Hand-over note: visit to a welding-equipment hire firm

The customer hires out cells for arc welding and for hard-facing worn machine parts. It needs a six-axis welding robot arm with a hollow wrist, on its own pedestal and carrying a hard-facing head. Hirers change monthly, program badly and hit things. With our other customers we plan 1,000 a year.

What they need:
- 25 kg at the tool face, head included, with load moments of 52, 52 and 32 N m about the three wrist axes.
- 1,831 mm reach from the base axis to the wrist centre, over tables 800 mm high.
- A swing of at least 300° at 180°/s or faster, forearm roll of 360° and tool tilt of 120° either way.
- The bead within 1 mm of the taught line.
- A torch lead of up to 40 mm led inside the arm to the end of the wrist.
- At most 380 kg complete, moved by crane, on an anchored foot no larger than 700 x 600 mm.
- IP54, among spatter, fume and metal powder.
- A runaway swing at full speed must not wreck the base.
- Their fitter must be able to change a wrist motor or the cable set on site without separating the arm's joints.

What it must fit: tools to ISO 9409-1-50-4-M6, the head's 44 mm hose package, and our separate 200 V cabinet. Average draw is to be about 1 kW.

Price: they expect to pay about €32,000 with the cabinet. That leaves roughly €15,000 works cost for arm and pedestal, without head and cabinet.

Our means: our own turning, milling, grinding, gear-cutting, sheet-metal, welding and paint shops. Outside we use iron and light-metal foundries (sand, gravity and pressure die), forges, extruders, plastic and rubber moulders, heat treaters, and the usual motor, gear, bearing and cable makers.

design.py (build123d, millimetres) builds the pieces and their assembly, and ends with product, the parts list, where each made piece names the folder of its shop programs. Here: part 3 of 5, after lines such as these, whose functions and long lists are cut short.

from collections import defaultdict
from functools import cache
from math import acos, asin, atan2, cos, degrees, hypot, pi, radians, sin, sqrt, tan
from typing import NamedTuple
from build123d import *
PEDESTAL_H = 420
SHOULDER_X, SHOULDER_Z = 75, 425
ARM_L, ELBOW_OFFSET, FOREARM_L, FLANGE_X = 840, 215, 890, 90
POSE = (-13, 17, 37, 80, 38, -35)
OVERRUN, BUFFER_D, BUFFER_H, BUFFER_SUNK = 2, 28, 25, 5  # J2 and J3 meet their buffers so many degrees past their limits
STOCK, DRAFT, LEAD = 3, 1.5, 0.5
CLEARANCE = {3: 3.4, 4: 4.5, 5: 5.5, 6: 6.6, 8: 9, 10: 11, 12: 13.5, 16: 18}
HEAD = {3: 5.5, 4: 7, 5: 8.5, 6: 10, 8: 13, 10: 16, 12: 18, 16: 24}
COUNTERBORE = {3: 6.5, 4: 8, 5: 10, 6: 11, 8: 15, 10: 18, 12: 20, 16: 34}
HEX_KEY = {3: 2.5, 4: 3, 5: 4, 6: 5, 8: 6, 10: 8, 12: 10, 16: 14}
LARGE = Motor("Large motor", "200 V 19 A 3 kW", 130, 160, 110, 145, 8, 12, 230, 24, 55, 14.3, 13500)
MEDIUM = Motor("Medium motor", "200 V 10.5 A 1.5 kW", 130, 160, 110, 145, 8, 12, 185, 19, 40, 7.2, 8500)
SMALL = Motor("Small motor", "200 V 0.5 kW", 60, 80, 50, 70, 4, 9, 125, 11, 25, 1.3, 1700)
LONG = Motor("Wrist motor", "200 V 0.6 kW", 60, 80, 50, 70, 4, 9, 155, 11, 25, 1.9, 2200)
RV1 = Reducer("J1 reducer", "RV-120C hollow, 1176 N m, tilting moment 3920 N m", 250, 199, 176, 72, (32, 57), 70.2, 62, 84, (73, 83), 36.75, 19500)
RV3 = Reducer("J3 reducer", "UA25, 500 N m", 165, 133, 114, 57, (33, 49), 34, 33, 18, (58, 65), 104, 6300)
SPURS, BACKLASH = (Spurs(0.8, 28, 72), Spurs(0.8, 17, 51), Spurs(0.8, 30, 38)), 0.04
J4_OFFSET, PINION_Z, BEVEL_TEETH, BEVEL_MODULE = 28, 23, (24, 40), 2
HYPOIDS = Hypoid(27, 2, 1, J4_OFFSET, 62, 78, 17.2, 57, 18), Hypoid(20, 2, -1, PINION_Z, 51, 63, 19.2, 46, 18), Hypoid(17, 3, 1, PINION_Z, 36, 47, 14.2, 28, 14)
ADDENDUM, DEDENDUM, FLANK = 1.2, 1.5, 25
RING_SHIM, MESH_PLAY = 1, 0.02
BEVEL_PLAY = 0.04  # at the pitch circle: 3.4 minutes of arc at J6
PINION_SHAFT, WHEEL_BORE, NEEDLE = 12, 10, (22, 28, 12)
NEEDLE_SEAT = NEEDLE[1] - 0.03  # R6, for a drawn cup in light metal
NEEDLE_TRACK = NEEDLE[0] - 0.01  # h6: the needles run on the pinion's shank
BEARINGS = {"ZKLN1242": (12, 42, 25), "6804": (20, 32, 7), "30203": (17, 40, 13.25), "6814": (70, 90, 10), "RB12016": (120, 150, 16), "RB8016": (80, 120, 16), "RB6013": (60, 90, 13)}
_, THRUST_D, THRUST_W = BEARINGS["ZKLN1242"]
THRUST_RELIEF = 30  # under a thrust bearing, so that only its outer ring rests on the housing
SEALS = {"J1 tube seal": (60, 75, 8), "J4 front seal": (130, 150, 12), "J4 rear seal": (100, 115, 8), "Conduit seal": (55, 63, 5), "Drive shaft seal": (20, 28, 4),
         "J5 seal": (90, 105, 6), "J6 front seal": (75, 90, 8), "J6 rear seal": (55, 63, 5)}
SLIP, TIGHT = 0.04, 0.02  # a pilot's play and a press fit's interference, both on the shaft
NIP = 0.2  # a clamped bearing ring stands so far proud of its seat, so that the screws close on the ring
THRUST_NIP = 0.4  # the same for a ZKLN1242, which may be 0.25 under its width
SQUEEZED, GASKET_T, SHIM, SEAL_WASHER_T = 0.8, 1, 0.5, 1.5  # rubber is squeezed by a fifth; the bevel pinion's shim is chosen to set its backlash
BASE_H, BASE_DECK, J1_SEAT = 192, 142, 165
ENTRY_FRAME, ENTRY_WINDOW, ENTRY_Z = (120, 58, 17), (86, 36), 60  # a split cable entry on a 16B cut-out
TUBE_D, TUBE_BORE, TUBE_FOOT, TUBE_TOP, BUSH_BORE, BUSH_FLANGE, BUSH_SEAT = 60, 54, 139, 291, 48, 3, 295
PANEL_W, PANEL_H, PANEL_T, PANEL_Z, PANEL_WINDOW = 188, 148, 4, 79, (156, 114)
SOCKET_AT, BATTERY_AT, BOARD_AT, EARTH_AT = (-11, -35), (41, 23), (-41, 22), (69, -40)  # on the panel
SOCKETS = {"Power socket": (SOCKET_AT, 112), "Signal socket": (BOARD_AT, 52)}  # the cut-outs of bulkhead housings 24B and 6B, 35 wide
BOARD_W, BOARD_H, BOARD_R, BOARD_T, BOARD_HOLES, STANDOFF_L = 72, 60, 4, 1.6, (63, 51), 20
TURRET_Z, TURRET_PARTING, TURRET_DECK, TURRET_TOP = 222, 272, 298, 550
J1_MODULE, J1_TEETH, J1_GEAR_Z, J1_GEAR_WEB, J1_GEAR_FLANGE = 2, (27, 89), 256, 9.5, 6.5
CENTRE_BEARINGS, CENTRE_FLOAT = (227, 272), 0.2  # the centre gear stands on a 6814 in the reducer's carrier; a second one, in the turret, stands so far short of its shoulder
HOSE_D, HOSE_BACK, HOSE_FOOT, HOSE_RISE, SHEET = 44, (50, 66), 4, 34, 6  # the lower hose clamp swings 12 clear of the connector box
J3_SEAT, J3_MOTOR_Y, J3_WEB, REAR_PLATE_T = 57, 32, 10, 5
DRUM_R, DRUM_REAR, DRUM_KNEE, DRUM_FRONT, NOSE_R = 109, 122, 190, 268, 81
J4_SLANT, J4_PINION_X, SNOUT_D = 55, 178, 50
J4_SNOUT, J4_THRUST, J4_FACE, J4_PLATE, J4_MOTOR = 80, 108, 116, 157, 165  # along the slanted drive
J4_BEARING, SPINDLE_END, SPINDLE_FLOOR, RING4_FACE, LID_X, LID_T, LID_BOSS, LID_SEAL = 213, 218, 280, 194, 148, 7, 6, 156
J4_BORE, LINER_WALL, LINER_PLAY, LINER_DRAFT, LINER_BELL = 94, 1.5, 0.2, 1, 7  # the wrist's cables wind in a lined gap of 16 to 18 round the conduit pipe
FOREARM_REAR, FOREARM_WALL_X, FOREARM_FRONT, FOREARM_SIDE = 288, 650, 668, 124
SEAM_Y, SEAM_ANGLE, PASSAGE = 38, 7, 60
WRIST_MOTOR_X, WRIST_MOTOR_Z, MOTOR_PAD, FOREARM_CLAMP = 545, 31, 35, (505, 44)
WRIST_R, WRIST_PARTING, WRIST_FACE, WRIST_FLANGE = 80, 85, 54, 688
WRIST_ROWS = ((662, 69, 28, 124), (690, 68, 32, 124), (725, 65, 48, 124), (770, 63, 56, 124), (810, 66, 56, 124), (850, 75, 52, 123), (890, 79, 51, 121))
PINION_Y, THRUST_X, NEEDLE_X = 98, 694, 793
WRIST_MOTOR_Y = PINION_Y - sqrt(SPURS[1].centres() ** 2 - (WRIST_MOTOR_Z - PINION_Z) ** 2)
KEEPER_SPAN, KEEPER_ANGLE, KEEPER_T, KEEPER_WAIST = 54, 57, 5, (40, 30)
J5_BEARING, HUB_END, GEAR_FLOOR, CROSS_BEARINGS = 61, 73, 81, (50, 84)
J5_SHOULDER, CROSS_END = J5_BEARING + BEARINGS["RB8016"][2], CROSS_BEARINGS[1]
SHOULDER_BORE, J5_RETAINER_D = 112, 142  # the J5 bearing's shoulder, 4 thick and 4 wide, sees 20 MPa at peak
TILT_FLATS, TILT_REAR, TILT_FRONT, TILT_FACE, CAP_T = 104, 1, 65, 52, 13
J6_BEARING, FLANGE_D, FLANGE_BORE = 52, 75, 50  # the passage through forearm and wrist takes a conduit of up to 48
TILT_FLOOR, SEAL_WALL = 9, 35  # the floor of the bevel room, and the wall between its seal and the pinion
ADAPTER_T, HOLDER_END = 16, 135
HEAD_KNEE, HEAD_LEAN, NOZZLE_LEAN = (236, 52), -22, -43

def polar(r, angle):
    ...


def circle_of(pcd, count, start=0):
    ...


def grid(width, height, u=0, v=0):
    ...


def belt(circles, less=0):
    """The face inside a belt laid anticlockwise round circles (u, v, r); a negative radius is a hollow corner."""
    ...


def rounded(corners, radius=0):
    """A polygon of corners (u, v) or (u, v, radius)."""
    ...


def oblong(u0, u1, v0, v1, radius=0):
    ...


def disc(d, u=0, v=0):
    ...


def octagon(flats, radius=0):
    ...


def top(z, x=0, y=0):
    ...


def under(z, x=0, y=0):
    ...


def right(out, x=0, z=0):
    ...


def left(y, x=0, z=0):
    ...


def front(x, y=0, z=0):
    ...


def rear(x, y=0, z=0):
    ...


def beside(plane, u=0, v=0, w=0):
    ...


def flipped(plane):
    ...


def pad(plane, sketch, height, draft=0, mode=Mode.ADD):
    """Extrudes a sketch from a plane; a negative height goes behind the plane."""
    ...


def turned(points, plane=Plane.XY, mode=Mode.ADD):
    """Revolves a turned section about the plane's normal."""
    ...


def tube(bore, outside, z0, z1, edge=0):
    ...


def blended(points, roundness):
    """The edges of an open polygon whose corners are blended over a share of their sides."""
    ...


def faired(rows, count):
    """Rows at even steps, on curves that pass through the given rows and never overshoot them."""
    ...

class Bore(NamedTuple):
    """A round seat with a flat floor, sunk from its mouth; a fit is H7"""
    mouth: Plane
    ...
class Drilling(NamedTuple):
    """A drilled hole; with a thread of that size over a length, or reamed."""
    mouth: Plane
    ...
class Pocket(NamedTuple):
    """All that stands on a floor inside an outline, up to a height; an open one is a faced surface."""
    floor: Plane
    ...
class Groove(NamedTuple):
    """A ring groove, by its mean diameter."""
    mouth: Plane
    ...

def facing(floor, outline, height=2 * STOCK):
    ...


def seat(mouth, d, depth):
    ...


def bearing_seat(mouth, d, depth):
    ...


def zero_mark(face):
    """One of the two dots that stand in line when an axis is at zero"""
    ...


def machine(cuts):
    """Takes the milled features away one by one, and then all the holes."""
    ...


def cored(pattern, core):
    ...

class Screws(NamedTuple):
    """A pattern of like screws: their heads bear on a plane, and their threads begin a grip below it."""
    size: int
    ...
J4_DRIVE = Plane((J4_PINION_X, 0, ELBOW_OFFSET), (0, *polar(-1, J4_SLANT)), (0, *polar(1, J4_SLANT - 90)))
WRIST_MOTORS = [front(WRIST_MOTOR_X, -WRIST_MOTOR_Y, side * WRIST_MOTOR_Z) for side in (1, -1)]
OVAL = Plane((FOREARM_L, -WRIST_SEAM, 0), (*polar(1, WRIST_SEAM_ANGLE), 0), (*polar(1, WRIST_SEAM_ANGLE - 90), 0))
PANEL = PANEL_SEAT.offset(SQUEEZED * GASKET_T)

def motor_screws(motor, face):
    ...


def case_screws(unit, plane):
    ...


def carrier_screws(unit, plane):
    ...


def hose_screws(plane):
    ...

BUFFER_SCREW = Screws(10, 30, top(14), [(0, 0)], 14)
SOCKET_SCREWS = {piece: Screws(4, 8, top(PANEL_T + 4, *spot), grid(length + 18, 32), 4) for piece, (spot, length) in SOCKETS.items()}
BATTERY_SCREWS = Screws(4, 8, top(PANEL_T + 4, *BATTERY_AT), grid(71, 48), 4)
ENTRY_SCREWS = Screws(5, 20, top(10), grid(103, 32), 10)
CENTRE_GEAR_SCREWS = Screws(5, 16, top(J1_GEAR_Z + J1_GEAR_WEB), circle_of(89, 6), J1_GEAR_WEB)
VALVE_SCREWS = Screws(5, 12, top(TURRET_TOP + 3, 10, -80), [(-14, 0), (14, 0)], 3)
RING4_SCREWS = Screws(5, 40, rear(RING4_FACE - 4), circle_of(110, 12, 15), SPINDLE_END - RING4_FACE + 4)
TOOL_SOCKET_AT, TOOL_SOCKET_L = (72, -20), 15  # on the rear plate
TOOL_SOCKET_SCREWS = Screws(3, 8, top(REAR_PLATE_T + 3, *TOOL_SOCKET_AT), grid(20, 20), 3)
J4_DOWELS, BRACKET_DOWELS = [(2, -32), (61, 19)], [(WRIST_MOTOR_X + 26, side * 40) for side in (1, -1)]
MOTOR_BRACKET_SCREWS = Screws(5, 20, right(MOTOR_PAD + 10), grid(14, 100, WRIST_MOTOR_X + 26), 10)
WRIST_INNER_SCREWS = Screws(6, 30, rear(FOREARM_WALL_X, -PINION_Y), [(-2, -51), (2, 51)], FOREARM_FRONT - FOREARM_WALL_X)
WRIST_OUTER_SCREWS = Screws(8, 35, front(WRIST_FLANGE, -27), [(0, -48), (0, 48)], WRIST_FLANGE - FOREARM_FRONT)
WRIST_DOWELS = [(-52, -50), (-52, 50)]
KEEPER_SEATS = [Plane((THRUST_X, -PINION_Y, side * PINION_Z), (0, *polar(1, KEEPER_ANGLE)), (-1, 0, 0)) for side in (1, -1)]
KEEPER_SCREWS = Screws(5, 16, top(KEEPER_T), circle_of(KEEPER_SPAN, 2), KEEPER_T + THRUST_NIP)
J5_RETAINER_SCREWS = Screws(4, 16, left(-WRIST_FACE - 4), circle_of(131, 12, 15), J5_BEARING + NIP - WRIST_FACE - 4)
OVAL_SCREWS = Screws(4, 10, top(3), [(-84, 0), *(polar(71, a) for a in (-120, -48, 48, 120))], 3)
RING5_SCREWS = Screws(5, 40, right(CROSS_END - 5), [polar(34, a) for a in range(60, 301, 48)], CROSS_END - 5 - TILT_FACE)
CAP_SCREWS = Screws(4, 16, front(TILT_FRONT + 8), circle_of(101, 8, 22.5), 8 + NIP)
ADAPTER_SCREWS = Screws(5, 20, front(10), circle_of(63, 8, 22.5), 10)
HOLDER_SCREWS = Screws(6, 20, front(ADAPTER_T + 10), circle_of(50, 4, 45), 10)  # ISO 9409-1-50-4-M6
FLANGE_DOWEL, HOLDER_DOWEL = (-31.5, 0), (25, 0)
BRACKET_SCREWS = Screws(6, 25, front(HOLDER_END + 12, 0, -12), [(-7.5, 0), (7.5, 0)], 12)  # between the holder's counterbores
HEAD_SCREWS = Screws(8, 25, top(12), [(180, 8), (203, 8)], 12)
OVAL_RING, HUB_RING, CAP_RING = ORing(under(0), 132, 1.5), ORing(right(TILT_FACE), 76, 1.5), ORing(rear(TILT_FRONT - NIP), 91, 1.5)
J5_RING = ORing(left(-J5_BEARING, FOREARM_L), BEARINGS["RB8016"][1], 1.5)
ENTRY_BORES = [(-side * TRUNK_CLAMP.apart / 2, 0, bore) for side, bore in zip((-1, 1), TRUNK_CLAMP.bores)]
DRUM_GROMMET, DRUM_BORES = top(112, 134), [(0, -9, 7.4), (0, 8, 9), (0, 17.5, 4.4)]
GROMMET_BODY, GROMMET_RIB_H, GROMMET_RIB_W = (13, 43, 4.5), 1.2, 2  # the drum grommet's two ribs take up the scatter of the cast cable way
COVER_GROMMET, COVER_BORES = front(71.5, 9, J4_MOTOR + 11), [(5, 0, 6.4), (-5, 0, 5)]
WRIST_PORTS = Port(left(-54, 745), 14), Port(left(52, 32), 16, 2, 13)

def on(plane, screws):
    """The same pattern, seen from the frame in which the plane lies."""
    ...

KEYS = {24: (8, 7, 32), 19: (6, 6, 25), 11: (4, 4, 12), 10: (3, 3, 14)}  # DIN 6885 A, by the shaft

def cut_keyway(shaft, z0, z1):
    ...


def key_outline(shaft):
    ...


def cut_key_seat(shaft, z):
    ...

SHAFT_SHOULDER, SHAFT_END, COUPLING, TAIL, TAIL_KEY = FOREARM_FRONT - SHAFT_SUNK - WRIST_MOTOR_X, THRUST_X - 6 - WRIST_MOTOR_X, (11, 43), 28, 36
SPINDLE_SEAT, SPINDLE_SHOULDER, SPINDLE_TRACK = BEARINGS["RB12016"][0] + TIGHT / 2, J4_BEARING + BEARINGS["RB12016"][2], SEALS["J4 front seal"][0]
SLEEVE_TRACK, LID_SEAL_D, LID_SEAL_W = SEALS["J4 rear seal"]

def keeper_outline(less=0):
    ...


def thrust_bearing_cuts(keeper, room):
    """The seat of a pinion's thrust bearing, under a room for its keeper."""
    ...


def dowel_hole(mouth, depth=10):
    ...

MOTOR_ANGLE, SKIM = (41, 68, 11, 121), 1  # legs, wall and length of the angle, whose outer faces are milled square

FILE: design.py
@cache
def motor_bracket_blank():
    wide, high, wall, length = MOTOR_ANGLE
    with BuildPart() as angle:
        pad(top(-length / 2, WRIST_MOTOR_X - SKIM, SKIM - MOTOR_PAD), rounded([(0, 0), (wide, 0), (wide, -wall), (wall, -wall), (wall, -high), (0, -high)]), length)
    return angle.part


def motor_bracket_cuts():
    return [facing(rear(WRIST_MOTOR_X), oblong(-106, -30, -63, 63)), *(seat(flipped(face), LONG.pilot, 10.5) for face in WRIST_MOTORS),
            *(cut for face in WRIST_MOTORS for cut in motor_screws(LONG, face).threads(10)), *(Bore(rear(WRIST_MOTOR_X, -112, side * 68), 27, 11) for side in (1, -1)),
            facing(left(-MOTOR_PAD, WRIST_MOTOR_X), oblong(-3, 43, -63, 63)), *MOTOR_BRACKET_SCREWS.holes(back=True), *(dowel_hole(left(-MOTOR_PAD, *at), 11) for at in BRACKET_DOWELS)]


def make_motor_bracket():
    with BuildPart() as bracket:
        add(motor_bracket_blank())
        machine(motor_bracket_cuts())
    return bracket.part


# ======== Wrist

def wrist_section(x, high, inner, outer):
    def side(shape, depth):
        return blended([(x, -WRIST_PARTING - v * (depth - WRIST_PARTING), u * high) for u, v in shape], 0.3)
    return Face(Wire(side([(1, 0), (0.98, 0.62), (0.8, 1), (-0.8, 1), (-0.98, 0.62), (-1, 0)], outer)
                     + side([(-1, 0), (-0.97, 0.7), (-0.82, 1), (0.82, 1), (0.97, 0.7), (1, 0)], inner)))


@cache
def wrist_pattern():
    x, high, inner, outer = WRIST_ROWS[-1]
    nose = [(x + WRIST_R * s, high * c, WRIST_PARTING + (inner - WRIST_PARTING) * c ** 0.2, outer - 14 * s * s) for c, s in (polar(1, a) for a in (14, 28, 42, 56, 70, 83))]
    with BuildPart() as draft:  # of the nose
        pad(right(130), oblong(930, 990, -90, 90), -90)
        turned([(0, 40), (195, 40), (199, WRIST_PARTING), (195, 130), (0, 130)], right(0, 868), Mode.SUBTRACT)
    with BuildPart() as housing:
        loft([wrist_section(*row) for row in faired([*WRIST_ROWS, *nose], 26)])
        pad(right(WRIST_PARTING - 3), oblong(FOREARM_FRONT - 12, WRIST_FLANGE + 3, -65, 65, 4), 15 - WRIST_PARTING, DRAFT)
        pad(top(-80), rounded([(650, 0), (FOREARM_FRONT - 2, 0), (FOREARM_FRONT - 4, -WRIST_PARTING), (FOREARM_FRONT - 2, -130), (650, -130)]), 160, mode=Mode.SUBTRACT)
        add(draft.part, mode=Mode.SUBTRACT)
    return housing.part


@cache
def wrist_room():  # the gear room, the hollow beside the pinions, and the way for the grease between them
    with BuildPart() as room:
        pad(right(GEAR_FLOOR + STOCK, FOREARM_L), disc(124), 70, DRAFT)
        pad(right(GEAR_FLOOR + STOCK, FOREARM_L), disc(SHOULDER_BORE - 4), -60, DRAFT)
        for corner, rows in ((7, ((662, 44, 72, 43), (695, 44, 72, 43), (724, 54, 72, 44), (750, 63, 79, 46), (800, 63, 79, 46), (812, 63, 79, 42))),
                             (4, ((796, 66, 78, 8), (812, 72, 90, 8), (822, 85, 99, 8), (834, 85, 99, 8)))):
            loft([front(x) * rounded([(-outer, -half), (-inner, 2 - half), (-inner, half - 2), (-outer, half)], corner) for x, inner, outer, half in rows], ruled=True)
    return room.part


@cache
def wrist_housing_casting():
    return cored(wrist_pattern(), wrist_room())


OVAL_OUTLINE = [(0, 0, 77), (-52, 0, 43)]

def wrist_housing_cuts():
    end, floor, inner = rear(FOREARM_FRONT), right(GEAR_FLOOR, FOREARM_L), left(-WRIST_FACE, FOREARM_L)
    room, relief = THRUST_X - FOREARM_FRONT, NEEDLE_X - THRUST_X - THRUST_W
    needles = [rear(NEEDLE_X, -PINION_Y, side * PINION_Z) for side in (1, -1)]
    return [facing(end, oblong(-127, -8, -72, 72)), *(Bore(beside(end, -WRIST_MOTOR_Y, side * WRIST_MOTOR_Z), 29, room - 3) for side in (1, -1)),
            *(cut for p in KEEPER_SEATS for cut in thrust_bearing_cuts(p, room)),
            Pocket(rear(THRUST_X + THRUST_NIP, -PINION_Y), rounded(grid(*KEEPER_WAIST), 6.5), room + THRUST_NIP),  # joins the two keepers' rooms
            Bore(end, PASSAGE, 30), *(Bore(p.offset(relief), THRUST_RELIEF, relief) for p in needles),
            *(Bore(p, NEEDLE_SEAT, NEEDLE[2], 0, True) for p in needles), *(Drilling(p.offset(-NEEDLE[2]), NEEDLE[0] + 1, 33) for p in needles),
            *WRIST_INNER_SCREWS.threads(), *WRIST_OUTER_SCREWS.holes(-3, back=True), *(dowel_hole(beside(end, *at)) for at in WRIST_DOWELS),
            Bore(inner.offset(6), 216, 6), Bore(inner, J5_RETAINER_D, J5_BEARING + NIP - WRIST_FACE, 0, True), J5_RING.recess(),
            bearing_seat(J5_RING.floor(), J5_RING.bore, J5_SHOULDER + J5_RING.floor().origin.Y), Bore(left(-J5_SHOULDER, FOREARM_L), SHOULDER_BORE, 8), *on(top(0, FOREARM_L), J5_RETAINER_SCREWS).threads(),
            Bore(WRIST_PORTS[0].plug.offset(5), 14, 5), WRIST_PORTS[0].drilling(), zero_mark(beside(inner, -75, 0, -1.5)),
            *(Pocket(left(-35), oblong(WRIST_FLANGE, WRIST_FLANGE + 30, side * 33, side * 76, 6.5), 25) for side in (1, -1)),
            Pocket(OVAL, belt([(4, 0, 88), (-52, 0, 44)]), 24), *on(OVAL, OVAL_SCREWS).threads(),
            Bore(floor.offset(44), 128, 44)]


def make_wrist_housing():
    with BuildPart() as housing:
        add(wrist_housing_casting())
        machine(wrist_housing_cuts())
    return housing.part


@cache
def wrist_cover_casting():
    with BuildPart() as cover:
        loft([top(z) * belt(OVAL_OUTLINE, less) for z, less in faired(((-2, 0), (3, 0.5), (7, 4), (10, 12), (12, 24), (13, 38)), 12)])
    return cover.part


def wrist_cover_cuts():
    return [facing(under(0), oblong(-98, 80, -80, 80)), Bore(under(0), 118, 5), OVAL_RING, *OVAL_SCREWS.holes(back=True), *OVAL_SCREWS.counterbores(9)]


def make_wrist_cover():
    with BuildPart() as cover:
        add(wrist_cover_casting())
        machine(wrist_cover_cuts())
    return cover.part


SPACER_BORE, SPACER_D, CONE_W = 17.2, 22, BEARINGS["30203"][2]
BEARING_SPACER = tube(SPACER_BORE, SPACER_D, CROSS_BEARINGS[0] + CONE_W, CROSS_BEARINGS[1] - CONE_W)


def make_bearing_spacer():  # carries the nut's force between the cross shaft's cones; its length, chosen at assembly, sets their preload
    with BuildPart() as spacer:
        turned(BEARING_SPACER)
    return spacer.part


def make_bearing_keeper():  # takes the thrust of a hypoid pinion, 4 kN at peak
    with BuildPart() as keeper:
        with BuildSketch():
            add(keeper_outline())
            Circle(14, mode=Mode.SUBTRACT)
        extrude(amount=KEEPER_T)
        machine(KEEPER_SCREWS.holes())
    return keeper.part


HUB_TRACK, J5_SEAL_D, J5_SEAL_W = SEALS["J5 seal"]
J5_RETAINER = [(J5_SEAL_D, WRIST_FACE, LEAD), (J5_RETAINER_D - 2 * SLIP, WRIST_FACE, LEAD), (J5_RETAINER_D - 2 * SLIP, J5_BEARING, LEAD), (102, J5_BEARING),
               (102, WRIST_FACE + J5_SEAL_W), (J5_SEAL_D, WRIST_FACE + J5_SEAL_W)]


def j5_retainer_cuts():
    screws = J5_RETAINER_SCREWS._replace(heads=under(WRIST_FACE + 4))
    return [*screws.counterbores(4), *screws.holes()]


def make_j5_retainer():  # clamps the bearing's outer ring, and carries the seal
    with BuildPart() as ring:
        turned(J5_RETAINER)
        machine(j5_retainer_cuts())
    return ring.part


def make_j4_ring_shim():
    return make_ring(BEARINGS["RB12016"][0] + 0.3, SPINDLE_TRACK, RING_SHIM)


def make_j5_ring_shim():
    return make_ring(BEARINGS["RB8016"][0] + 0.3, HUB_TRACK, RING_SHIM)


def make_j6_ring_shim():
    return make_ring(BEARINGS["30203"][0] + 0.3, 24, RING_SHIM)


CROSS_SEAT, HUB_SEAT = BEARINGS["30203"][1] - TIGHT / 2, BEARINGS["RB8016"][0] + TIGHT / 2
J5_HUB = [(CROSS_SEAT, TILT_FACE - 3, LEAD), (56 - SLIP, TILT_FACE - 3, LEAD), (56 - SLIP, TILT_FACE), (HUB_TRACK, TILT_FACE), (HUB_TRACK, J5_BEARING, LEAD), (HUB_SEAT, J5_BEARING), (HUB_SEAT, HUB_END, LEAD),
          (50, HUB_END), (50, CROSS_END, LEAD), (CROSS_SEAT, CROSS_END, LEAD), (CROSS_SEAT, CROSS_END - CONE_W),
          (34, CROSS_END - CONE_W), (34, CROSS_BEARINGS[0] + CONE_W), (CROSS_SEAT, CROSS_BEARINGS[0] + CONE_W)]


def j5_hub_cuts():
    return [Drilling(top(HUB_END, u, v), CLEARANCE[5], HUB_END - TILT_FACE + 0.5) for u, v in RING5_SCREWS.spots]


def make_j5_hub():
    with BuildPart() as hub:
        turned(J5_HUB)
        machine(j5_hub_cuts())
    return hub.part


@cache
def tilt_body_casting():
    with BuildPart() as body:
        pad(front(TILT_REAR), octagon(TILT_FLATS + 4, 10), TILT_FRONT + 2 - TILT_REAR, DRAFT)
        pad(front(TILT_REAR), oblong(-TILT_FACE - 4, -20, -46, 46, 5), 44, DRAFT)
        loft([front(x) * oblong(-TILT_FACE - 4 + (TILT_REAR - x) / 35, -inner, -wide, wide, 5)
              for x, inner, wide in faired(((-45, 33, 9), (-41, 30, 20), (-31, 28, 33), (-18, 27, 41), (-8, 25, 44.5), (TILT_REAR, 20, 46)), 10)])
        turned([(0, TILT_FLOOR + STOCK), (74, TILT_FLOOR + STOCK, 3), (78, TILT_FRONT + 2), (0, TILT_FRONT + 2)], front(0), Mode.SUBTRACT)
    return body.part


TILT_HOLES = [WRIST_PORTS[1].drilling(), zero_mark(left(-29.5, -39))]


def tilt_body_cuts():
    face, floor, (_, outside, width) = front(TILT_FRONT - NIP), front(TILT_FLOOR), BEARINGS["RB6013"]
    return [facing(face, disc(120)), Bore(face, 84, TILT_FRONT - NIP - TILT_FLOOR), bearing_seat(face, outside, width - NIP), Bore(floor, 57, 26), seat(floor, *SEALS["J6 rear seal"][1:]), *CAP_SCREWS.threads(),
            facing(right(TILT_FACE), oblong(-48, 70, -50, 50)), seat(right(TILT_FACE), 56, TILT_FACE - SEAL_WALL), Groove(right(SEAL_WALL), 40, 8, 3), HUB_RING, *RING5_SCREWS.threads()]


def make_tilt_body():
    with BuildPart() as body:
        add(tilt_body_casting())
        machine(tilt_body_cuts() + TILT_HOLES)
    return body.part


@cache
def j6_cap_casting():
    with BuildPart() as cap:
        pad(front(TILT_FRONT - 2), octagon(TILT_FLATS + 1, 10), CAP_T + 4, DRAFT)
    return cap.part


def j6_cap_cuts():
    face = front(TILT_FRONT + CAP_T)
    return [facing(rear(TILT_FRONT), disc(118)), CAP_RING, facing(face, disc(118)), Bore(face, 81, CAP_T + 0.5), seat(face, *SEALS["J6 front seal"][1:]), *CAP_SCREWS.counterbores(5), *CAP_SCREWS.holes(),
            zero_mark(beside(face, 0, 48.5))]


def make_j6_cap():
    with BuildPart() as cap:
        add(j6_cap_casting())
        machine(j6_cap_cuts())
    return cap.part


HOLLOW_FLANGE = [(d, x - FLANGE_X, *edge) for d, x, *edge in (
    (FLANGE_BORE, TILT_REAR + 1, LEAD), (55, TILT_REAR + 1, LEAD), (55, 21), (57 + 4 * TIGHT, 21, LEAD), (57 + 4 * TIGHT, J6_BEARING - 2), (60 + TIGHT / 2, J6_BEARING), (60 + TIGHT / 2, TILT_FRONT),
    (70, TILT_FRONT), (70, TILT_FRONT + 2), (FLANGE_D, TILT_FRONT + 2), (FLANGE_D, FLANGE_X, 1), (FLANGE_BORE, FLANGE_X, LEAD))]
FLANGE_MARK = zero_mark(top(FLANGE_D / 2, -7))


def hollow_flange_cuts():
    return [*ADAPTER_SCREWS.threads(), Drilling(front(0, *FLANGE_DOWEL), 6, 10, reamed=True)]


def make_hollow_flange():
    with BuildPart() as flange:
        turned(HOLLOW_FLANGE, front(0))
        machine([*hollow_flange_cuts(), FLANGE_MARK])
    return flange.part


# ======== Tooling

TOOL_ADAPTER = [(31.5, -3, LEAD), (FLANGE_BORE - SLIP, -3, LEAD), (FLANGE_BORE - SLIP, 0), (78, 0, LEAD), (78, ADAPTER_T, LEAD), (31.5, ADAPTER_T, LEAD)]  # ISO 9409-1-50-4-M6


def tool_adapter_cuts():
    return [*ADAPTER_SCREWS.counterbores(6), *ADAPTER_SCREWS.holes(), *HOLDER_SCREWS.threads(),
            Drilling(front(ADAPTER_T, *FLANGE_DOWEL), 6, ADAPTER_T + 1, reamed=True), Drilling(front(ADAPTER_T, *HOLDER_DOWEL), 6, 10, reamed=True)]


def make_tool_adapter():
    with BuildPart() as adapter:
        turned(TOOL_ADAPTER, front(0))
        machine(tool_adapter_cuts())
    return adapter.part


HEAD_ANGLE = (80, 40, 12, 40)  # legs, wall and length of the angle


@cache
def head_bracket_blank():
    long, short, wall, length = HEAD_ANGLE
    with BuildPart() as angle:
        pad(right(length / 2 - 2, HOLDER_END, wall), rounded([(0, 0), (long, 0), (long, -wall), (wall, -wall), (wall, -short), (0, -short)]), -length)
    return angle.part


def head_bracket_cuts():
    return [*BRACKET_SCREWS.holes(back=True), *HEAD_SCREWS.holes()]


def make_head_bracket():
    with BuildPart() as bracket:
        add(head_bracket_blank())
        machine(head_bracket_cuts())
    return bracket.part


# ======== Bought parts

def hexagon(flats):
    return rounded(circle_of(flats / cos(pi / 6), 6))


@cache
def make_screw(size, length):
    with BuildPart() as screw:
        turned([(0, -length), (size, -length, min(0.12 * size, 0.6)), (size, 0), (HEAD[size], 0), (HEAD[size], size, 0.1 * size), (0, size)])
        pad(top(size), hexagon(HEX_KEY[size]), -0.55 * size, mode=Mode.SUBTRACT)
    return screw.part


def make_set_screw(size, length):
    with BuildPart() as screw:
        turned([(0, -length), (size, -length, min(0.12 * size, 0.6)), (size, 0), (0, 0)])
        pad(top(0), hexagon(size / 2), -0.4 * size, mode=Mode.SUBTRACT)
    return screw.part


def make_nut(size, flats, height):
    with BuildPart() as nut:
        pad(top(0), hexagon(flats), height)
        turned([(size, 0), (flats / cos(pi / 6) + 0.1, 0, 0.9), (flats / cos(pi / 6) + 0.1, height, 0.9), (size, height)], mode=Mode.INTERSECT)
    return nut.part


def make_ring(bore, outside, width, edge=0):
    with BuildPart() as ring:
        turned(tube(bore, outside, 0, width, edge))
    return ring.part


def make_key(shaft):
    with BuildPart() as key:
        pad(top(0), key_outline(shaft), KEYS[shaft][1])
    return key.part


def make_bearing_ring(name, outer):
    bore, outside, width = BEARINGS[name]
    if name.startswith("3"):  # taper rollers, with the cone's back at z = 0
        with BuildPart() as ring:
            turned([(outside - 3, 0), (outside, 0, 0.3), (outside, width, 0.3), (outside - 9, width)] if outer else [(bore, 0, 0.3), (outside - 3.6, 0), (outside - 9.6, width), (bore, width, 0.3)])
        return ring.part
    race = bore + (0.32 if name.startswith("6") else 0.48) * (outside - bore)
    return make_ring(race + 0.6, outside, width, 0.3) if outer else make_ring(bore, race, width, 0.3)


def make_seal(bore, outside, width):
    """A lip seal, open toward +z."""
    wall = (outside - bore) / 4
    with BuildPart() as seal:
        turned([(bore + wall / 2, 0), (outside, 0, 0.3), (outside, width, 0.3), (outside - wall, width), (outside - wall, 0.3 * width), (bore + 1.6 * wall, 0.3 * width),
                (bore + 1.4 * wall, 0.9 * width), (bore + wall / 2, 0.9 * width), (bore, 0.75 * width), (bore, 0.65 * width)])
    return seal.part


def make_o_ring(bore, cord):
    with BuildPart() as ring:
        Torus((bore + cord) / 2, cord / 2)
    return ring.part


KEY_Z = {LARGE: 34, MEDIUM: 25, SMALL: 18, LONG: 18}
DRAW_BOLT = {LARGE: 8, MEDIUM: 6, SMALL: 4, LONG: 4}


def motor_stations(m):
    """Where the stator, the brake and the foot of the red cap end."""
    cap = 22 if m.small else 44
    return cap + round(0.18 * m.length) - m.length, cap - m.length, cap - m.length - 18


def motor_sockets(m):
    """The seats of the power socket and the pulse coder's socket."""
    stator, brake, _ = motor_stations(m)
    aside = 0 if m.small else 13
    return [Plane((m.side / 2, y, z), (0, 0, 1), (1, 0, 0)) for y, z in ((aside, (stator + brake) / 2), (-aside, brake - 9))]


def coder_cap_screws(m):
    _, brake, foot = motor_stations(m)
    return Screws(4, 16, under(foot + 3), [*circle_of(0.86 * m.side, 4, 45), *circle_of(0.68 * m.side, 4, 22.5)], brake - foot - 3)


def motor_bearing_sizes(m):
    return m.shaft + 4.05, 2 * m.shaft + 6, round(m.side / 9)


def make_motor_stator(m):
    end, (_, outside, width) = motor_stations(m)[0], motor_bearing_sizes(m)
    with BuildPart() as stator:
        pad(top(0), rounded(grid(m.side, m.side)), -m.flange)
        pad(top(0), disc(m.corners), -m.flange, mode=Mode.INTERSECT)
        pad(top(-m.flange), octagon(m.side), end + m.flange)
        turned([(0, 0), (m.pilot - SLIP, 0), (m.pilot - SLIP, 3, LEAD), (0, 3)])
        turned([(0, end), (outside, end), (outside, end + width), (0.9 * m.side, end + width), (0.9 * m.side, -width - 2), (outside, -width - 2), (outside, -2),
                (m.shaft + 4.4, -2), (m.shaft + 4.4, 8), (0, 8)], mode=Mode.SUBTRACT)
        if not m.small:
            turned(tube(m.pilot + 1.2, m.pilot + 6.8, -1.6, 0), mode=Mode.SUBTRACT)
        machine(motor_screws(m, Plane.XY).holes(back=True))
    return stator.part


def make_motor_winding(m):
    end, width = motor_stations(m)[0], motor_bearing_sizes(m)[2]
    z0, z1, turns = end + width + 2, -width - 4, m.side / 8
    with BuildPart() as winding:
        turned([(0.6 * m.side, z0, 2), (0.84 * m.side, z0, 2), (0.84 * m.side, z0 + turns), (0.9 * m.side, z0 + turns), (0.9 * m.side, z1 - turns), (0.84 * m.side, z1 - turns),
                (0.84 * m.side, z1, 2), (0.6 * m.side, z1, 2), (0.6 * m.side, z1 - turns), (0.55 * m.side, z1 - turns), (0.55 * m.side, z0 + turns), (0.6 * m.side, z0 + turns)])
    return winding.part


def make_motor_rotor(m):
    (end, brake, _), width = motor_stations(m), motor_bearing_sizes(m)[2]
    z0, z1, journal, magnets = end + width + 2 + m.side / 8, -width - 4 - m.side / 8, m.shaft + 4, 0.55 * m.side - 1.2
    with BuildPart() as rotor:
        turned([(0, brake - 10), (0.3 * m.side, brake - 10), (0.3 * m.side, brake - 8), (8, brake - 8), (8, end - 6),  # code disc
                (0.7 * m.side, end - 6), (0.7 * m.side, end - 0.3), (journal, end - 0.3), (journal, end + width + 0.05), (journal + 4, end + width + 0.05),  # brake disc
                (journal + 4, z0), (magnets, z0), (magnets, z1), (journal + 4, z1), (journal + 4, -width - 2.05), (journal, -width - 2.05), (journal, 4),
                (m.shaft - TIGHT, 4), (m.shaft - TIGHT, m.shaft_l, LEAD), (0, m.shaft_l)])
        cut_key_seat(m.shaft, KEY_Z[m])
        pad(top(m.shaft_l), disc(DRAW_BOLT[m]), -3 * DRAW_BOLT[m], mode=Mode.SUBTRACT)
    return rotor.part


def make_motor_brake(m):
    end, brake, _ = motor_stations(m)
    with BuildPart() as housing:
        pad(top(brake), octagon(m.side), end - brake)
        chamfer(housing.edges().group_by(Axis.Z)[-1], 0.8)
        turned([(0, brake), (m.shaft, brake), (m.shaft, end - 6.3), (0.76 * m.side, end - 6.3), (0.76 * m.side, end), (0, end)], mode=Mode.SUBTRACT)
        socket = motor_sockets(m)[0]
        pad(socket, rounded(grid(10, 13)) if m.small else disc(PLUGS["Power plug"][0]), 8)
        if m.small:
            pad(socket.offset(8), rounded(grid(7.3, 10.3)), -6.2, mode=Mode.SUBTRACT)  # Micro-Fit 2x3
        else:
            screws = coder_cap_screws(m)
            add([plane * make_screw(screws.size, screws.length) for plane in screws.planes()])
    return housing.part


def make_motor_coder(m):
    _, brake, foot = motor_stations(m)
    with BuildPart() as cap:
        pad(top(brake), octagon(m.side), foot - brake)
        chamfer(cap.edges().group_by(Axis.Z)[0], 2.5)
        pad(top(foot), octagon(0.66 * m.side), -m.length - foot, 5)
        chamfer(cap.edges().group_by(Axis.Z)[0], 2)
        pad(top(brake), disc(0.52 * m.side), 3 - m.length - brake, mode=Mode.SUBTRACT)
        socket = motor_sockets(m)[1]
        pad(socket, rounded(grid(8, 17)) if m.small else disc(12), 8)
        if m.small:
            pad(socket.offset(8), rounded(grid(5.7, 14.4)), -4.7, mode=Mode.SUBTRACT)  # JST PA 6
        else:
            machine([*coder_cap_screws(m).counterbores(30, 9), *coder_cap_screws(m).holes()])
    return cap.part


PLUGS = {"Power plug": (23, 28, 24, 36), "Coder plug": (12, 15, 19, 30)}  # thread, body, rise, reach


def make_plug(thread, body, rise, reach):
    with BuildPart() as plug:
        turned([(thread, 0), (body + 2, 0, 0.8), (body + 2, 9, 0.8), (body - 3, 9), (body - 3, rise), (0, rise), (0, 8.5), (thread, 8.5)])
        turned([(0, -body / 2), (body, -body / 2, 3), (body, reach - 14), (body - 4, reach - 12), (body - 4, reach - 9), (body - 1, reach - 9), (body - 1, reach, 2), (0, reach)], front(0, 0, rise))
    return plug.part


def make_coupling():  # two keyed clamp hubs on one steel disc
    (back, fore), middle = COUPLING, sum(COUPLING) / 2
    with BuildPart() as coupling:
        turned([(LONG.shaft, back, LEAD), (30, back, LEAD), (30, middle - 1.5), (22, middle - 1.5), (22, middle + 1.5), (30, middle + 1.5), (30, fore, LEAD), (LONG.shaft, fore, LEAD)])
        cut_keyway(LONG.shaft, back, fore)
        for z in (back + 4, fore - 4):
            pad(top(z - 4), oblong(-16, 0, -0.5, 0.5), 8, mode=Mode.SUBTRACT)  # slit
            pad(right(4, -9.5, z), disc(COUNTERBORE[3]), 12, mode=Mode.SUBTRACT)
            add(right(4, -9.5, z) * make_screw(3, 10))
    return coupling.part


MAIN_BEARING = 8


def reducer_levels(unit):
    """The faces of the carrier's two flanges, between which the discs run."""
    return (17 if unit is RV3 else 22), unit.height - 13


def o_ring_z(unit):
    return unit.flange[1] + 3


def make_reducer_case(unit):
    low, high = reducer_levels(unit)
    race, pins = unit.carrier + 10, unit.carrier + 2
    end, lip = unit.height - 2.5 if unit is RV1 else unit.spurs[0] + 2, high + MAIN_BEARING
    with BuildPart() as case:
        turned([(race, 3.5), (unit.barrel - SLIP, 3.5, LEAD), (unit.barrel - SLIP, unit.flange[0]), (unit.rim, unit.flange[0], 1), (unit.rim, unit.flange[1], LEAD), (unit.barrel - SLIP, unit.flange[1]),
                (unit.barrel - SLIP, end, LEAD), (pins, end), (pins, lip), (race, lip), (race, high), (pins, high), (pins, low), (race, low)])
        turned(tube(unit.barrel - 3.2, unit.barrel + 1, o_ring_z(unit) - 1.35, o_ring_z(unit) + 1.35), mode=Mode.SUBTRACT)
        with Locations(top(low)), PolarLocations(pins / 2, 40):  # ring pins
            Cylinder(unit.carrier / 60, high - low, align=(Align.CENTER, Align.CENTER, Align.MIN))
        machine(case_screws(unit, Plane.XY).holes())
    return case.part


def make_reducer_carrier(unit):
    low, high = reducer_levels(unit)
    with BuildPart() as carrier:
        turned([(unit.hollow, 0), (unit.carrier - SLIP, 0, LEAD), (unit.carrier - SLIP, low), (unit.hollow, low)])
        turned(tube(unit.hollow, unit.carrier - SLIP, high, unit.height))
        for u, v in circle_of(2 * unit.cranks + 4, 3, 60):
            pad(top(low), disc(0.17 * unit.carrier, u, v), high - low)
        for u, v in circle_of(2 * unit.cranks, 3):
            pad(top(6), disc(0.12 * unit.carrier, u, v), unit.height, mode=Mode.SUBTRACT)
        if unit is RV1:  # the seat of the centre gear's bearing
            floor, outside = CENTRE_BEARINGS[0] - J1_SEAT, BEARINGS["6814"][1]
            turned([(0, high), (82, high), (82, floor), (outside, floor), (outside, unit.height), (0, unit.height)], mode=Mode.SUBTRACT)
        screws = carrier_screws(unit, Plane.XY)
        machine([Drilling(p, screws.size, low - 3) for p in screws.planes(screws.grip)])
    return carrier.part


def disc_thickness(unit):
    low, high = reducer_levels(unit)
    return (high - low) / 2 - 0.8


def make_reducer_disc(unit):  # its 39 lobes stand clear of the pins
    throw = unit.carrier / 130
    mean = unit.carrier / 2 + 0.7 - unit.carrier / 60 - throw
    with BuildPart() as cycloid:
        with BuildSketch():
            with BuildLine():
                for k in range(78):
                    ThreePointArc(polar(mean, k * 360 / 78), polar(mean + throw * (-1) ** k, (k + 0.5) * 360 / 78), polar(mean, (k + 1) * 360 / 78))
            make_face()
            Circle(unit.hollow / 2 + 1, mode=Mode.SUBTRACT)
            with PolarLocations(unit.cranks, 3):
                Circle(0.085 * unit.carrier, mode=Mode.SUBTRACT)
            with PolarLocations(unit.cranks + 2, 3, 60):
                Circle(0.085 * unit.carrier + 2 * throw, mode=Mode.SUBTRACT)
        extrude(amount=disc_thickness(unit))
    return cycloid.part


def make_reducer_crank(unit):  # with the needle cages of its eccentrics and its spur wheel
    low, high = reducer_levels(unit)
    journal, cage, wheel = 0.12 * unit.carrier, 0.17 * unit.carrier, 2 * unit.cranks - unit.sun - 0.6
    with BuildPart() as crank:
        turned([(0, 6), (journal, 6), (journal, low + 0.2), (cage, low + 0.2), (cage, high - 0.2), (journal, high - 0.2), (journal, unit.spurs[0]), (wheel, unit.spurs[0]), (wheel, unit.spurs[1]), (0, unit.spurs[1])])
    return crank.part


def make_reducer_input(unit, motor, gap):  # its teeth are left out
    """The input gear, in the frame of the motor on whose shaft it sits, a gap from the carrier."""
    with BuildPart() as gear:
        turned([(motor.shaft, 12, LEAD), (unit.hollow - 4, 12, LEAD), (unit.hollow - 4, motor.shaft_l + 6, 2), (unit.sun, motor.shaft_l + 6), (unit.sun, gap + unit.spurs[1], LEAD),
                (CLEARANCE[DRAW_BOLT[motor]], gap + unit.spurs[1]), (CLEARANCE[DRAW_BOLT[motor]], motor.shaft_l), (motor.shaft, motor.shaft_l)])
        cut_keyway(motor.shaft, 0, motor.shaft_l)
    return gear.part


def make_j1_input():  # its teeth are left out
    flange, (lower, upper), (bore, _, width) = J1_GEAR_Z - J1_SEAT, (z - J1_SEAT for z in CENTRE_BEARINGS), BEARINGS["6814"]
    journal = bore + TIGHT
    with BuildPart() as sleeve:
        turned([(TUBE_D + 2, lower), (journal, lower, LEAD), (journal, lower + width), (75, lower + width), (75, RV1.spurs[0]), (RV1.sun, RV1.spurs[0]), (RV1.sun, flange - J1_GEAR_FLANGE),
                (100, flange - J1_GEAR_FLANGE), (100, flange), (76 - SLIP, flange), (76 - SLIP, upper, LEAD), (journal, upper), (journal, upper + width, LEAD), (TUBE_D + 2, upper + width)])
        for u, v in CENTRE_GEAR_SCREWS.spots:
            pad(top(flange), disc(5, u, v), -J1_GEAR_FLANGE, mode=Mode.SUBTRACT)
    return sleeve.part


def tooth_half(gear, above):
    """Half the width of a hypoid ring's tooth, along the pinion, so far above its pitch plane."""
    return pi * gear.base() / gear.ratio / gear.starts / 2 - above * tan(radians(FLANK))


def flank_angle(gear, radius, above, side):
    """Where a ring's flank lies, at a radius and a height: as far round as the pinion's thread, across its whole width, lets it."""
    below, angles = gear.pitch_d / 2 - above, []
    for across in (k / 10 for k in range(-60, 61)):
        along = sqrt(radius ** 2 - (gear.offset + across) ** 2)
        half = tooth_half(gear, gear.pitch_d / 2 - hypot(across, below)) - MESH_PLAY / 2
        angles.append(atan2(gear.offset + across, along) + (along + side * half) / gear.base() - atan2(across, below) / gear.ratio)
    return gear.hand * degrees(min(angles) if side > 0 else max(angles))


def add_face_teeth(gear, floor):
    """The spiral teeth of a hypoid ring; the tail of its pinion points along the floor's x."""
    sections, count = [], gear.ratio * gear.starts
    radii = [gear.inner + 0.4 + (gear.outer - gear.inner - 0.8) * k / 7 for k in range(8)]
    for above in (-DEDENDUM, 0, ADDENDUM):
        one, other = ([Vector(*polar(r, flank_angle(gear, r, above, side))) for r in radii[::side]] for side in (1, -1))
        outline = Wire([edge for a, b in ((one, other), (other, one)) for edge in (Edge.make_spline(a), Edge.make_line(a[-1], b[0]))])
        sections.append(floor.offset(above + DEDENDUM) * Face(outline))
    tooth = loft(sections, mode=Mode.PRIVATE).solid()
    add([tooth.rotate(Axis(floor.origin, floor.z_dir), 360 * k / count) for k in range(count)], clean=False)


def make_j4_hypoid_ring():  # its pilot lies in the bearing's bore
    gear, pilot = HYPOIDS[0], BEARINGS["RB12016"][0] - SLIP
    root, back, foot = J4_PINION_X + gear.root(), RING4_FACE + 6, J4_BEARING - RING_SHIM
    with BuildPart() as ring:
        turned([(SLEEVE_TRACK, RING4_FACE, LEAD), (2 * gear.inner, RING4_FACE), (2 * gear.inner, root), (2 * gear.outer, root), (2 * gear.outer, back), (SPINDLE_TRACK, back), (SPINDLE_TRACK, foot),
                (pilot, foot), (pilot, SPINDLE_END - 1, LEAD), (J4_BORE, SPINDLE_END - 1, LEAD), (J4_BORE, back + 0.5, LEAD), (SLEEVE_TRACK, back + 0.5)], front(0))
        machine(RING4_SCREWS.holes(4))
        add_face_teeth(gear, Plane((root, 0, 0), (0, *polar(1, J4_SLANT - 90 - POSE[3])), (-1, 0, 0)))
    return ring.part


WRIST_MESH = polar(-1, POSE[4])  # toward the pinions' tails, seen from the tilt body


def make_j5_hypoid_ring():  # its pilot lies in the bearing's bore
    gear, pilot = HYPOIDS[1], BEARINGS["RB8016"][0] - SLIP
    root, foot = PINION_Y - gear.root(), J5_SHOULDER + RING_SHIM
    with BuildPart() as ring:
        turned([(51, HUB_END + 1, LEAD), (pilot, HUB_END + 1, LEAD), (pilot, foot), (SHOULDER_BORE - 3, foot, 1), (SHOULDER_BORE - 3, GEAR_FLOOR + 1), (2 * gear.outer, GEAR_FLOOR + 1),
                (2 * gear.outer, root), (2 * gear.inner, root), (2 * gear.inner - 4, CROSS_END), (51, CROSS_END)], right(0))
        machine([*RING5_SCREWS.counterbores(5), *RING5_SCREWS.holes()])
        add_face_teeth(gear, Plane((0, -root, 0), (WRIST_MESH[0], 0, WRIST_MESH[1]), (0, -1, 0)))
    return ring.part


def make_j6_hypoid_ring():
    gear = HYPOIDS[2]
    root = PINION_Y - gear.root()
    with BuildPart() as ring:
        turned([(13, CROSS_END + RING_SHIM), (23, CROSS_END + RING_SHIM), (23, 85.4), (2 * gear.outer, 85.4), (2 * gear.outer, root), (60, root), (54, 92), (26, 92), (26, CROSS_END + 11), (13, CROSS_END + 11)])
        splines(CROSS_END, CROSS_END + 11, mode=Mode.SUBTRACT)
        add_face_teeth(gear, Plane((0, 0, root), (*WRIST_MESH, 0), (0, 0, 1)))
    return ring.part


MESH = degrees(atan2(WRIST_MOTOR_Z - PINION_Z, PINION_Y - WRIST_MOTOR_Y))
PINION_TURNS = [180 / spurs.wheel - side * MESH for spurs, side in zip(SPURS, (0, 1, -1))]  # as their spur wheels mesh


def hypoid_thread(gear):
    """A pinion's head, with the ring's axis at z = 0 and the ring toward +x."""
    lead, r = 2 * pi * gear.base() / gear.ratio, gear.pitch_d / 2
    first, turns = (gear.toe - 3) // lead, int((gear.length + 6) / lead) + 2
    corners = [(r - above, 0, side * tooth_half(gear, above)) for above, side in ((DEDENDUM, -1), (-ADDENDUM - 0.2, -1), (-ADDENDUM - 0.2, 1), (DEDENDUM, 1))]
    gap = Solid.sweep(Face(Wire.make_polygon(corners)), Edge.make_helix(lead, lead, r, lefthand=gear.hand < 0), is_frenet=True)
    with BuildPart() as head:
        turned(tube(0, 2 * (r + ADDENDUM), gear.toe, gear.toe + gear.length))
        for k in range(turns * gear.starts):
            add(Pos(0, 0, (first + k // gear.starts) * lead) * Rot(Z=360 * k / gear.starts) * gap, mode=Mode.SUBTRACT, clean=False)
    return head.part


def make_hypoid_pinion(k):  # its thrust bearing begins at z = 0
    gear, reach = HYPOIDS[k], FOREARM_L - THRUST_X - THRUST_W if k else J4_THRUST
    heel, shank, neck = gear.toe + gear.length - reach, HYPOIDS[k > 0].toe + HYPOIDS[k > 0].length + 4 - reach, gear.pitch_d - 2 * DEDENDUM - 0.2
    stem = [(neck, heel + 2), (13, heel + 4), (13, shank)] if k == 2 else [(neck, shank)]  # J6's thread ends inside the teeth of J5, and its stem passes 1.9 over them
    with BuildPart() as pinion:
        turned([(0, heel - 1), (neck, heel - 1), *stem, (NEEDLE_TRACK, shank, LEAD), (NEEDLE_TRACK, 0, LEAD), (PINION_SHAFT + TIGHT / 2, 0),
                (PINION_SHAFT + TIGHT / 2, THRUST_W - 0.5, 0.3), (WHEEL_BORE - TIGHT, THRUST_W - 0.5), (WHEEL_BORE - TIGHT, THRUST_W + 15.5, 0.3), (8, THRUST_W + 15.5), (8, THRUST_W + 23, LEAD), (0, THRUST_W + 23)])
        cut_key_seat(WHEEL_BORE, THRUST_W + 8)
        add(Pos(0, 0, -reach) * Rot(Z=(0 if k else -90) - PINION_TURNS[k]) * hypoid_thread(gear), clean=False)
    return pinion.part


def bevel_point(teeth, above, toe):
    """Radius and height of a point on a bevel gear's heel or toe, so far above its pitch cone; the apex is the origin."""
    r, z = BEVEL_MODULE * teeth / 2, BEVEL_MODULE * (sum(BEVEL_TEETH) - teeth) / 2
    cone = hypot(r, z)
    share = 1 - 8 * toe / cone
    return (r + above * z / cone) * share, (z - above * r / cone) * share


def bevel_flank(teeth, above, side):
    """A point of a 20 degree involute flank, laid out on the back cone and seen from the apex in the plane that touches the heel."""
    r, z = bevel_point(teeth, 0, 0)
    back = r * hypot(r, z) / z  # the pitch radius of the equivalent spur gear
    pressure = acos(min(back * cos(radians(20)) / (back + above), 1))
    half = (pi * BEVEL_MODULE - BEVEL_PLAY) / 4 / r + (tan(radians(20)) - radians(20) - tan(pressure) + pressure) * back / r
    radius, height = bevel_point(teeth, above, 0)
    on_cone = Vector(*polar(radius, side * degrees(half)), height)
    return on_cone * ((r * r + z * z) / on_cone.dot(Vector(r, 0, z)))


def add_bevel_teeth(teeth):
    ends = []
    for toe in (0.02, 0.98):
        share = bevel_point(teeth, 0, toe)[0] / bevel_point(teeth, 0, 0)[0]
        one, other = ([bevel_flank(teeth, above, side) * share for above in (-2.6, -1.5, -1.1, -0.6, 0, 0.8, 1.6)] for side in (1, -1))
        ends.append(Face(Wire([Edge.make_line(one[0], one[1]), Edge.make_spline(one[1:]), Edge.make_line(one[-1], other[-1]),
                               Edge.make_spline(other[:0:-1]), Edge.make_line(other[1], other[0]), Edge.make_line(other[0], one[0])])))
    tooth = loft(ends, ruled=True, mode=Mode.PRIVATE).solid()
    add([tooth.rotate(Axis.Z, 360 * k / teeth) for k in range(teeth)], clean=False)

def splines(z0, z1, play=0, mode=Mode.ADD):  # ISO 14, 6 x 13 x 16
    rib = pad(top(z0), oblong(6, 8 - 5 * play, play / 2 - 1.75, 1.75 - play / 2), z1 - z0, mode=Mode.PRIVATE)
    with PolarLocations(0, 6):
        add(rib, mode=mode)


def make_bevel_pinion():
    (r0, z0), (r1, z1) = (bevel_point(BEVEL_TEETH[0], -2.3, toe) for toe in (1, 0))
    with BuildPart() as pinion:
        turned([(0, SEAL_WALL + 0.8), (34, SEAL_WALL + 0.8), (34, z0), (2 * r0, z0), (2 * r1, z1), (2 * r1 - 4, z1 + 3), (23, z1 + 3), (23, CROSS_BEARINGS[0] - SHIM),
                (17 + TIGHT / 2, CROSS_BEARINGS[0] - SHIM), (17 + TIGHT / 2, CROSS_END + RING_SHIM / 2, 0.3),
                (13 - TIGHT, CROSS_END + RING_SHIM / 2), (13 - TIGHT, CROSS_END + 10), (12, CROSS_END + 10), (12, CROSS_END + 19, LEAD), (0, CROSS_END + 19)])
        splines(CROSS_END + RING_SHIM / 2, CROSS_END + 10, SLIP)
        add_bevel_teeth(BEVEL_TEETH[0])
    return pinion.part


BEVEL_LOCKS = [Plane((*polar(35, angle), 42), (0, 0, 1), (*polar(1, angle), 0)) for angle in (0, 120)]  # set screws


def make_bevel_ring():
    (r0, z0), (r1, z1) = (bevel_point(BEVEL_TEETH[1], -2.3, toe) for toe in (1, 0))
    with BuildPart() as ring:
        turned([(57, z0), (2 * r0, z0), (2 * r1, z1), (2 * r1 - 2, z1 + 4), (70, z1 + 6), (70, J6_BEARING), (57, J6_BEARING, 2.5)])
        machine([Drilling(p, 4, 7) for p in BEVEL_LOCKS])
        add_bevel_teeth(BEVEL_TEETH[1])
    return ring.part


def make_clamp(clamp):
    with BuildPart() as block:
        pad(right(1.6 * clamp.screw), rounded(grid(clamp.apart + max(clamp.bores) + 7, clamp.height, 0, clamp.height / 2), 3), -3.2 * clamp.screw)
        for side, bore in zip((-1, 1), clamp.bores):
            pad(right(20), disc(bore, side * clamp.apart / 2, clamp.height / 2), -40, mode=Mode.SUBTRACT)
        screw = clamp.screws(Plane.XY, 0)
        machine([*screw.counterbores(clamp.height - screw.grip, HEAD[clamp.screw] + 0.4), *screw.holes()])
    return block.part


def make_hose_clamp():
    with BuildPart() as clamp:
        pad(right(12), belt([(-18, 2, 2), (18, 2, 2), (0, HOSE_RISE, HOSE_D / 2 + 5)]), -24)
        pad(right(12), disc(HOSE_D + 1, 0, HOSE_RISE), -24, mode=Mode.SUBTRACT)
        machine([*hose_screws(Plane.XY).counterbores(60), *hose_screws(Plane.XY).holes()])
    return clamp.part


SOCKET_MOUTH, SOCKET_BACK, HOOD_END = 28, -12, 104


def make_panel_socket(piece):  # with the gasket under its flange
    spot, length = SOCKETS[piece]
    with BuildPart() as socket:
        pad(top(PANEL_T, *spot), rounded(grid(length + 28, 43), 4), 4)
        pad(top(PANEL_T, *spot), rounded(grid(length + 8, 43), 4), SOCKET_MOUTH - PANEL_T)
        pad(top(SOCKET_BACK, *spot), rounded(grid(length - 1, 34), 3), PANEL_T - SOCKET_BACK)
        pad(top(SOCKET_MOUTH, *spot), rounded(grid(length - 1, 34), 3), -12, mode=Mode.SUBTRACT)
        if spot == BOARD_AT:  # its insert, whose pins are soldered into the board
            pad(top(SOCKET_MOUTH - 12, *spot), rounded(grid(length - 18, 27), 2), 11.5)
            pad(top(SOCKET_BACK, *spot), rounded(grid(30.5, 5)), PANEL_T - STANDOFF_L - SOCKET_BACK)
        machine(SOCKET_SCREWS[piece].holes())
    return socket.part


def make_cabinet_plug():  # its locking levers are left out
    spot, length = SOCKETS["Power socket"]
    with BuildPart() as hood:
        pad(top(SOCKET_MOUTH, *spot), rounded(grid(length + 8, 43), 4), 56, 1)
        chamfer(hood.edges().group_by(Axis.Z)[-1], 2)
        pad(top(SOCKET_MOUTH, *spot), rounded(grid(length - 1.2, 33.8), 3), -11.5)
        pad(top(SOCKET_MOUTH, *spot), hexagon(34), HOOD_END - SOCKET_MOUTH)  # gland
    return hood.part


def make_grommet(layers, bores):
    """A slit rubber grommet of layers (outline, from, to), with a bore (u, v, d) for each bundle"""
    with BuildPart() as grommet:
        for outline, z0, z1 in layers:
            pad(top(z0), outline, z1 - z0)
        for u, v, d in bores:
            pad(top(-20), disc(d, u, v), 40, mode=Mode.SUBTRACT)
    return grommet.part


def make_cable_bush():  # keeps the trunk off the rims of the cable tube and the turret
    with BuildPart() as bush:
        turned([(BUSH_BORE, -11), (TUBE_BORE + 4 * TIGHT, -11, 0.3), (TUBE_BORE + 4 * TIGHT, 0), (TUBE_BORE + 5, 0), (TUBE_BORE + 5, BUSH_FLANGE), (BUSH_BORE, BUSH_FLANGE)])
        for end, radius in ((-1, 5), (0, 2.5)):
            fillet(bush.edges().filter_by(GeomType.CIRCLE).group_by(Axis.Z)[end].sort_by(SortBy.RADIUS)[0], radius)
    return bush.part


def make_cable_entry():  # with its gasket and its two slit inserts
    width, height, thick = ENTRY_FRAME
    with BuildPart() as frame:
        pad(top(0), rounded(grid(width, height), 6), thick)
        for u, v, d in ENTRY_BORES:
            pad(top(0), disc(d, u, v), thick, mode=Mode.SUBTRACT)
        machine([*ENTRY_SCREWS.counterbores(thick - ENTRY_SCREWS.grip), *ENTRY_SCREWS.holes()])
    return frame.part


def make_drum_grommet():
    width, length, corner = GROMMET_BODY
    body, rib = (rounded(grid(width + 2 * proud, length + 2 * proud), corner + proud) for proud in (0, GROMMET_RIB_H))
    return make_grommet([(body, -8, 0), *((rib, z, z + GROMMET_RIB_W) for z in (-7, -3))], DRUM_BORES)


def make_cover_grommet():
    notch = rounded([(-13, -11), (13, -11), (13, 11, 5.5), (-13, 11, 5.5)])
    return make_grommet([(oblong(-15, 15, -11, 13, 1), -5.5, -3.2), (notch, -3.2, 2.6), (oblong(-15, 15, -11, 13, 1), 2.6, 4.5)], COVER_BORES)


def make_tool_socket():
    with BuildPart() as socket:
        pad(top(0), rounded(grid(26, 26), 3), 3)
        turned([(0, -18), (15.5, -18, LEAD), (15.5, 1), (12, 1), (12, TOOL_SOCKET_L, LEAD), (0, TOOL_SOCKET_L)])
        pad(left(5, 0, -13), rounded(grid(20, 10)), 5, mode=Mode.SUBTRACT)
        pad(left(5, 0, -13), rounded(grid(6.4, 5.7)), -4.7, mode=Mode.SUBTRACT)  # JST PA 2
        machine(TOOL_SOCKET_SCREWS._replace(heads=top(3)).holes())
    return socket.part


def make_battery_box():
    with BuildPart() as box:
        pad(top(PANEL_T, *BATTERY_AT), rounded(grid(80, 68), 5), 4)
        pad(top(-36, *BATTERY_AT), rounded(grid(60, 60), 6), 62)
        chamfer(box.edges().group_by(Axis.Z)[-1], 2)
        machine(BATTERY_SCREWS.holes())
    return box.part


VALVE_H, VALVE_INLET = 178, rear(-24, -40, TURRET_TOP + 35)


def make_valve_box():
    with BuildPart() as box:
        pad(top(TURRET_TOP + 4), oblong(-14, 36, -68, 0, 4), VALVE_H - 4)
        fillet(box.edges().group_by(Axis.Z)[-1], 3)
        pad(top(TURRET_TOP), oblong(-12, 32, -88, -36, 4), 3)
        pad(top(TURRET_TOP), oblong(-12, 32, -66, -36, 4), 5)
        pad(top(TURRET_TOP + VALVE_H, 10, -54), hexagon(13), 10)
        pad(VALVE_INLET, hexagon(13), -10)
        machine(VALVE_SCREWS.holes())
    return box.part


def make_eye_bolt():  # DIN 580 M12, for 340 kg
    with BuildPart() as bolt:
        turned([(0, -20.5), (12, -20.5, 0.6), (12, 0), (30, 0), (30, 4), (17, 10), (0, 10)])
        with Locations(right(0, 0, 27.5)):
            Torus(21, 6)
    return bolt.part


def make_buffer():
    with BuildPart() as buffer:
        turned([(0, 0), (BUFFER_D - SLIP, 0, LEAD), (BUFFER_D - SLIP, BUFFER_H, 2), (0, BUFFER_H)])
        machine([*BUFFER_SCREW.counterbores(BUFFER_H - BUFFER_SCREW.grip, 17), *BUFFER_SCREW.holes()])
    return buffer.part


def make_tool_holder():
    with BuildPart() as holder:
        turned([(0, ADAPTER_T - 5), (31.5 - SLIP, ADAPTER_T - 5, LEAD), (31.5 - SLIP, ADAPTER_T), (68, ADAPTER_T), (68, 50), (84, 56), (84, 84, 1), (79, 84), (79, 90), (86, 90, 1), (86, 118, 3),
                (58, 124), (54, HOLDER_END, 1), (0, HOLDER_END)], front(0))
        pad(left(36, 100), rounded(grid(24, 30), 5), 20)  # the switch's housing
        machine([*HOLDER_SCREWS.counterbores(110), *HOLDER_SCREWS.holes(), Drilling(rear(ADAPTER_T, *HOLDER_DOWEL), 6.05, 8), *(Drilling(p, 6, 16) for p in BRACKET_SCREWS.planes(12))])
    return holder.part


HEAD_BODY = Plane((*HEAD_KNEE, 0), (0, 0, 1), (*polar(-1, HEAD_LEAN), 0))
HEAD_NOZZLE = Plane((*HEAD_KNEE, 0), (0, 0, 1), (*polar(1, NOZZLE_LEAN), 0))
HEAD_L = 280


def make_process_head():
    with BuildPart() as head:
        turned([(0, -12), (36, -12, 3), (56, 24), (62, 60), (72, 64), (72, 142), (66, 144), (66, 150), (70, 152), (64, 200), (54, 222), (58, 224), (58, 232), (50, 234), (46, HEAD_L, 1), (0, HEAD_L)], HEAD_BODY)
        turned([(0, 0), (30, 0), (30, 34), (20, 44), (20, 92), (30, 104), (30, 126), (78, 126, 2), (78, 136), (72, 138), (62, 168, 2), (12, 168), (8, 150), (0, 150)], HEAD_NOZZLE)
        for angle in (90, 210, 330):  # powder lances
            start, end = (HEAD_NOZZLE.from_local_coords((*polar(r, angle), z)) for r, z in ((9, 24), (29, 130)))
            pad(Plane(start, z_dir=end - start), disc(5), (end - start).length)
        pad(top(0), rounded([(168, -3), (216, -3), (226, 52), (168, 72)], 5), -16)
        machine([Drilling(p, 8, 17) for p in HEAD_SCREWS.planes(12)])
    return head.part



L0 = Pos(0, 0, PEDESTAL_H) * Rot(Z=-90)
L1 = L0 * Rot(Z=POSE[0])
L2 = L1 * Pos(SHOULDER_X, 0, SHOULDER_Z) * Rot(Y=POSE[1])
L3 = L2 * Pos(0, 0, ARM_L) * Rot(Y=POSE[2])
DRUM = L3 * Pos(0, 0, ELBOW_OFFSET)
L4 = DRUM * Rot(X=POSE[3])
WRIST = L4 * Pos(FOREARM_L, 0, 0)
L5 = WRIST * Rot(Y=POSE[4])
L6 = L5 * Pos(FLANGE_X, 0, 0) * Rot(X=POSE[5])


def at(frame, *planes):
    for plane in planes:
        frame = frame * plane.location
    return frame


def point(frame, x=0, y=0, z=0):
    return [round(v, 3) for v in (frame * Pos(x, y, z)).position]


def way(frame, x=0, y=0, z=0):
    return [round(v, 6) for v in ((frame * Pos(x, y, z)).position - frame.position).normalized()]


SLANT, PLATE, BACK = at(L3, J4_DRIVE), at(L0, PANEL), at(DRUM, rear(DRUM_REAR))
TOOL_SOCKET = at(BACK, top(REAR_PLATE_T, *TOOL_SOCKET_AT))
TOOL_PLUG = TOOL_SOCKET * Pos(0, 0, TOOL_SOCKET_L - 8)
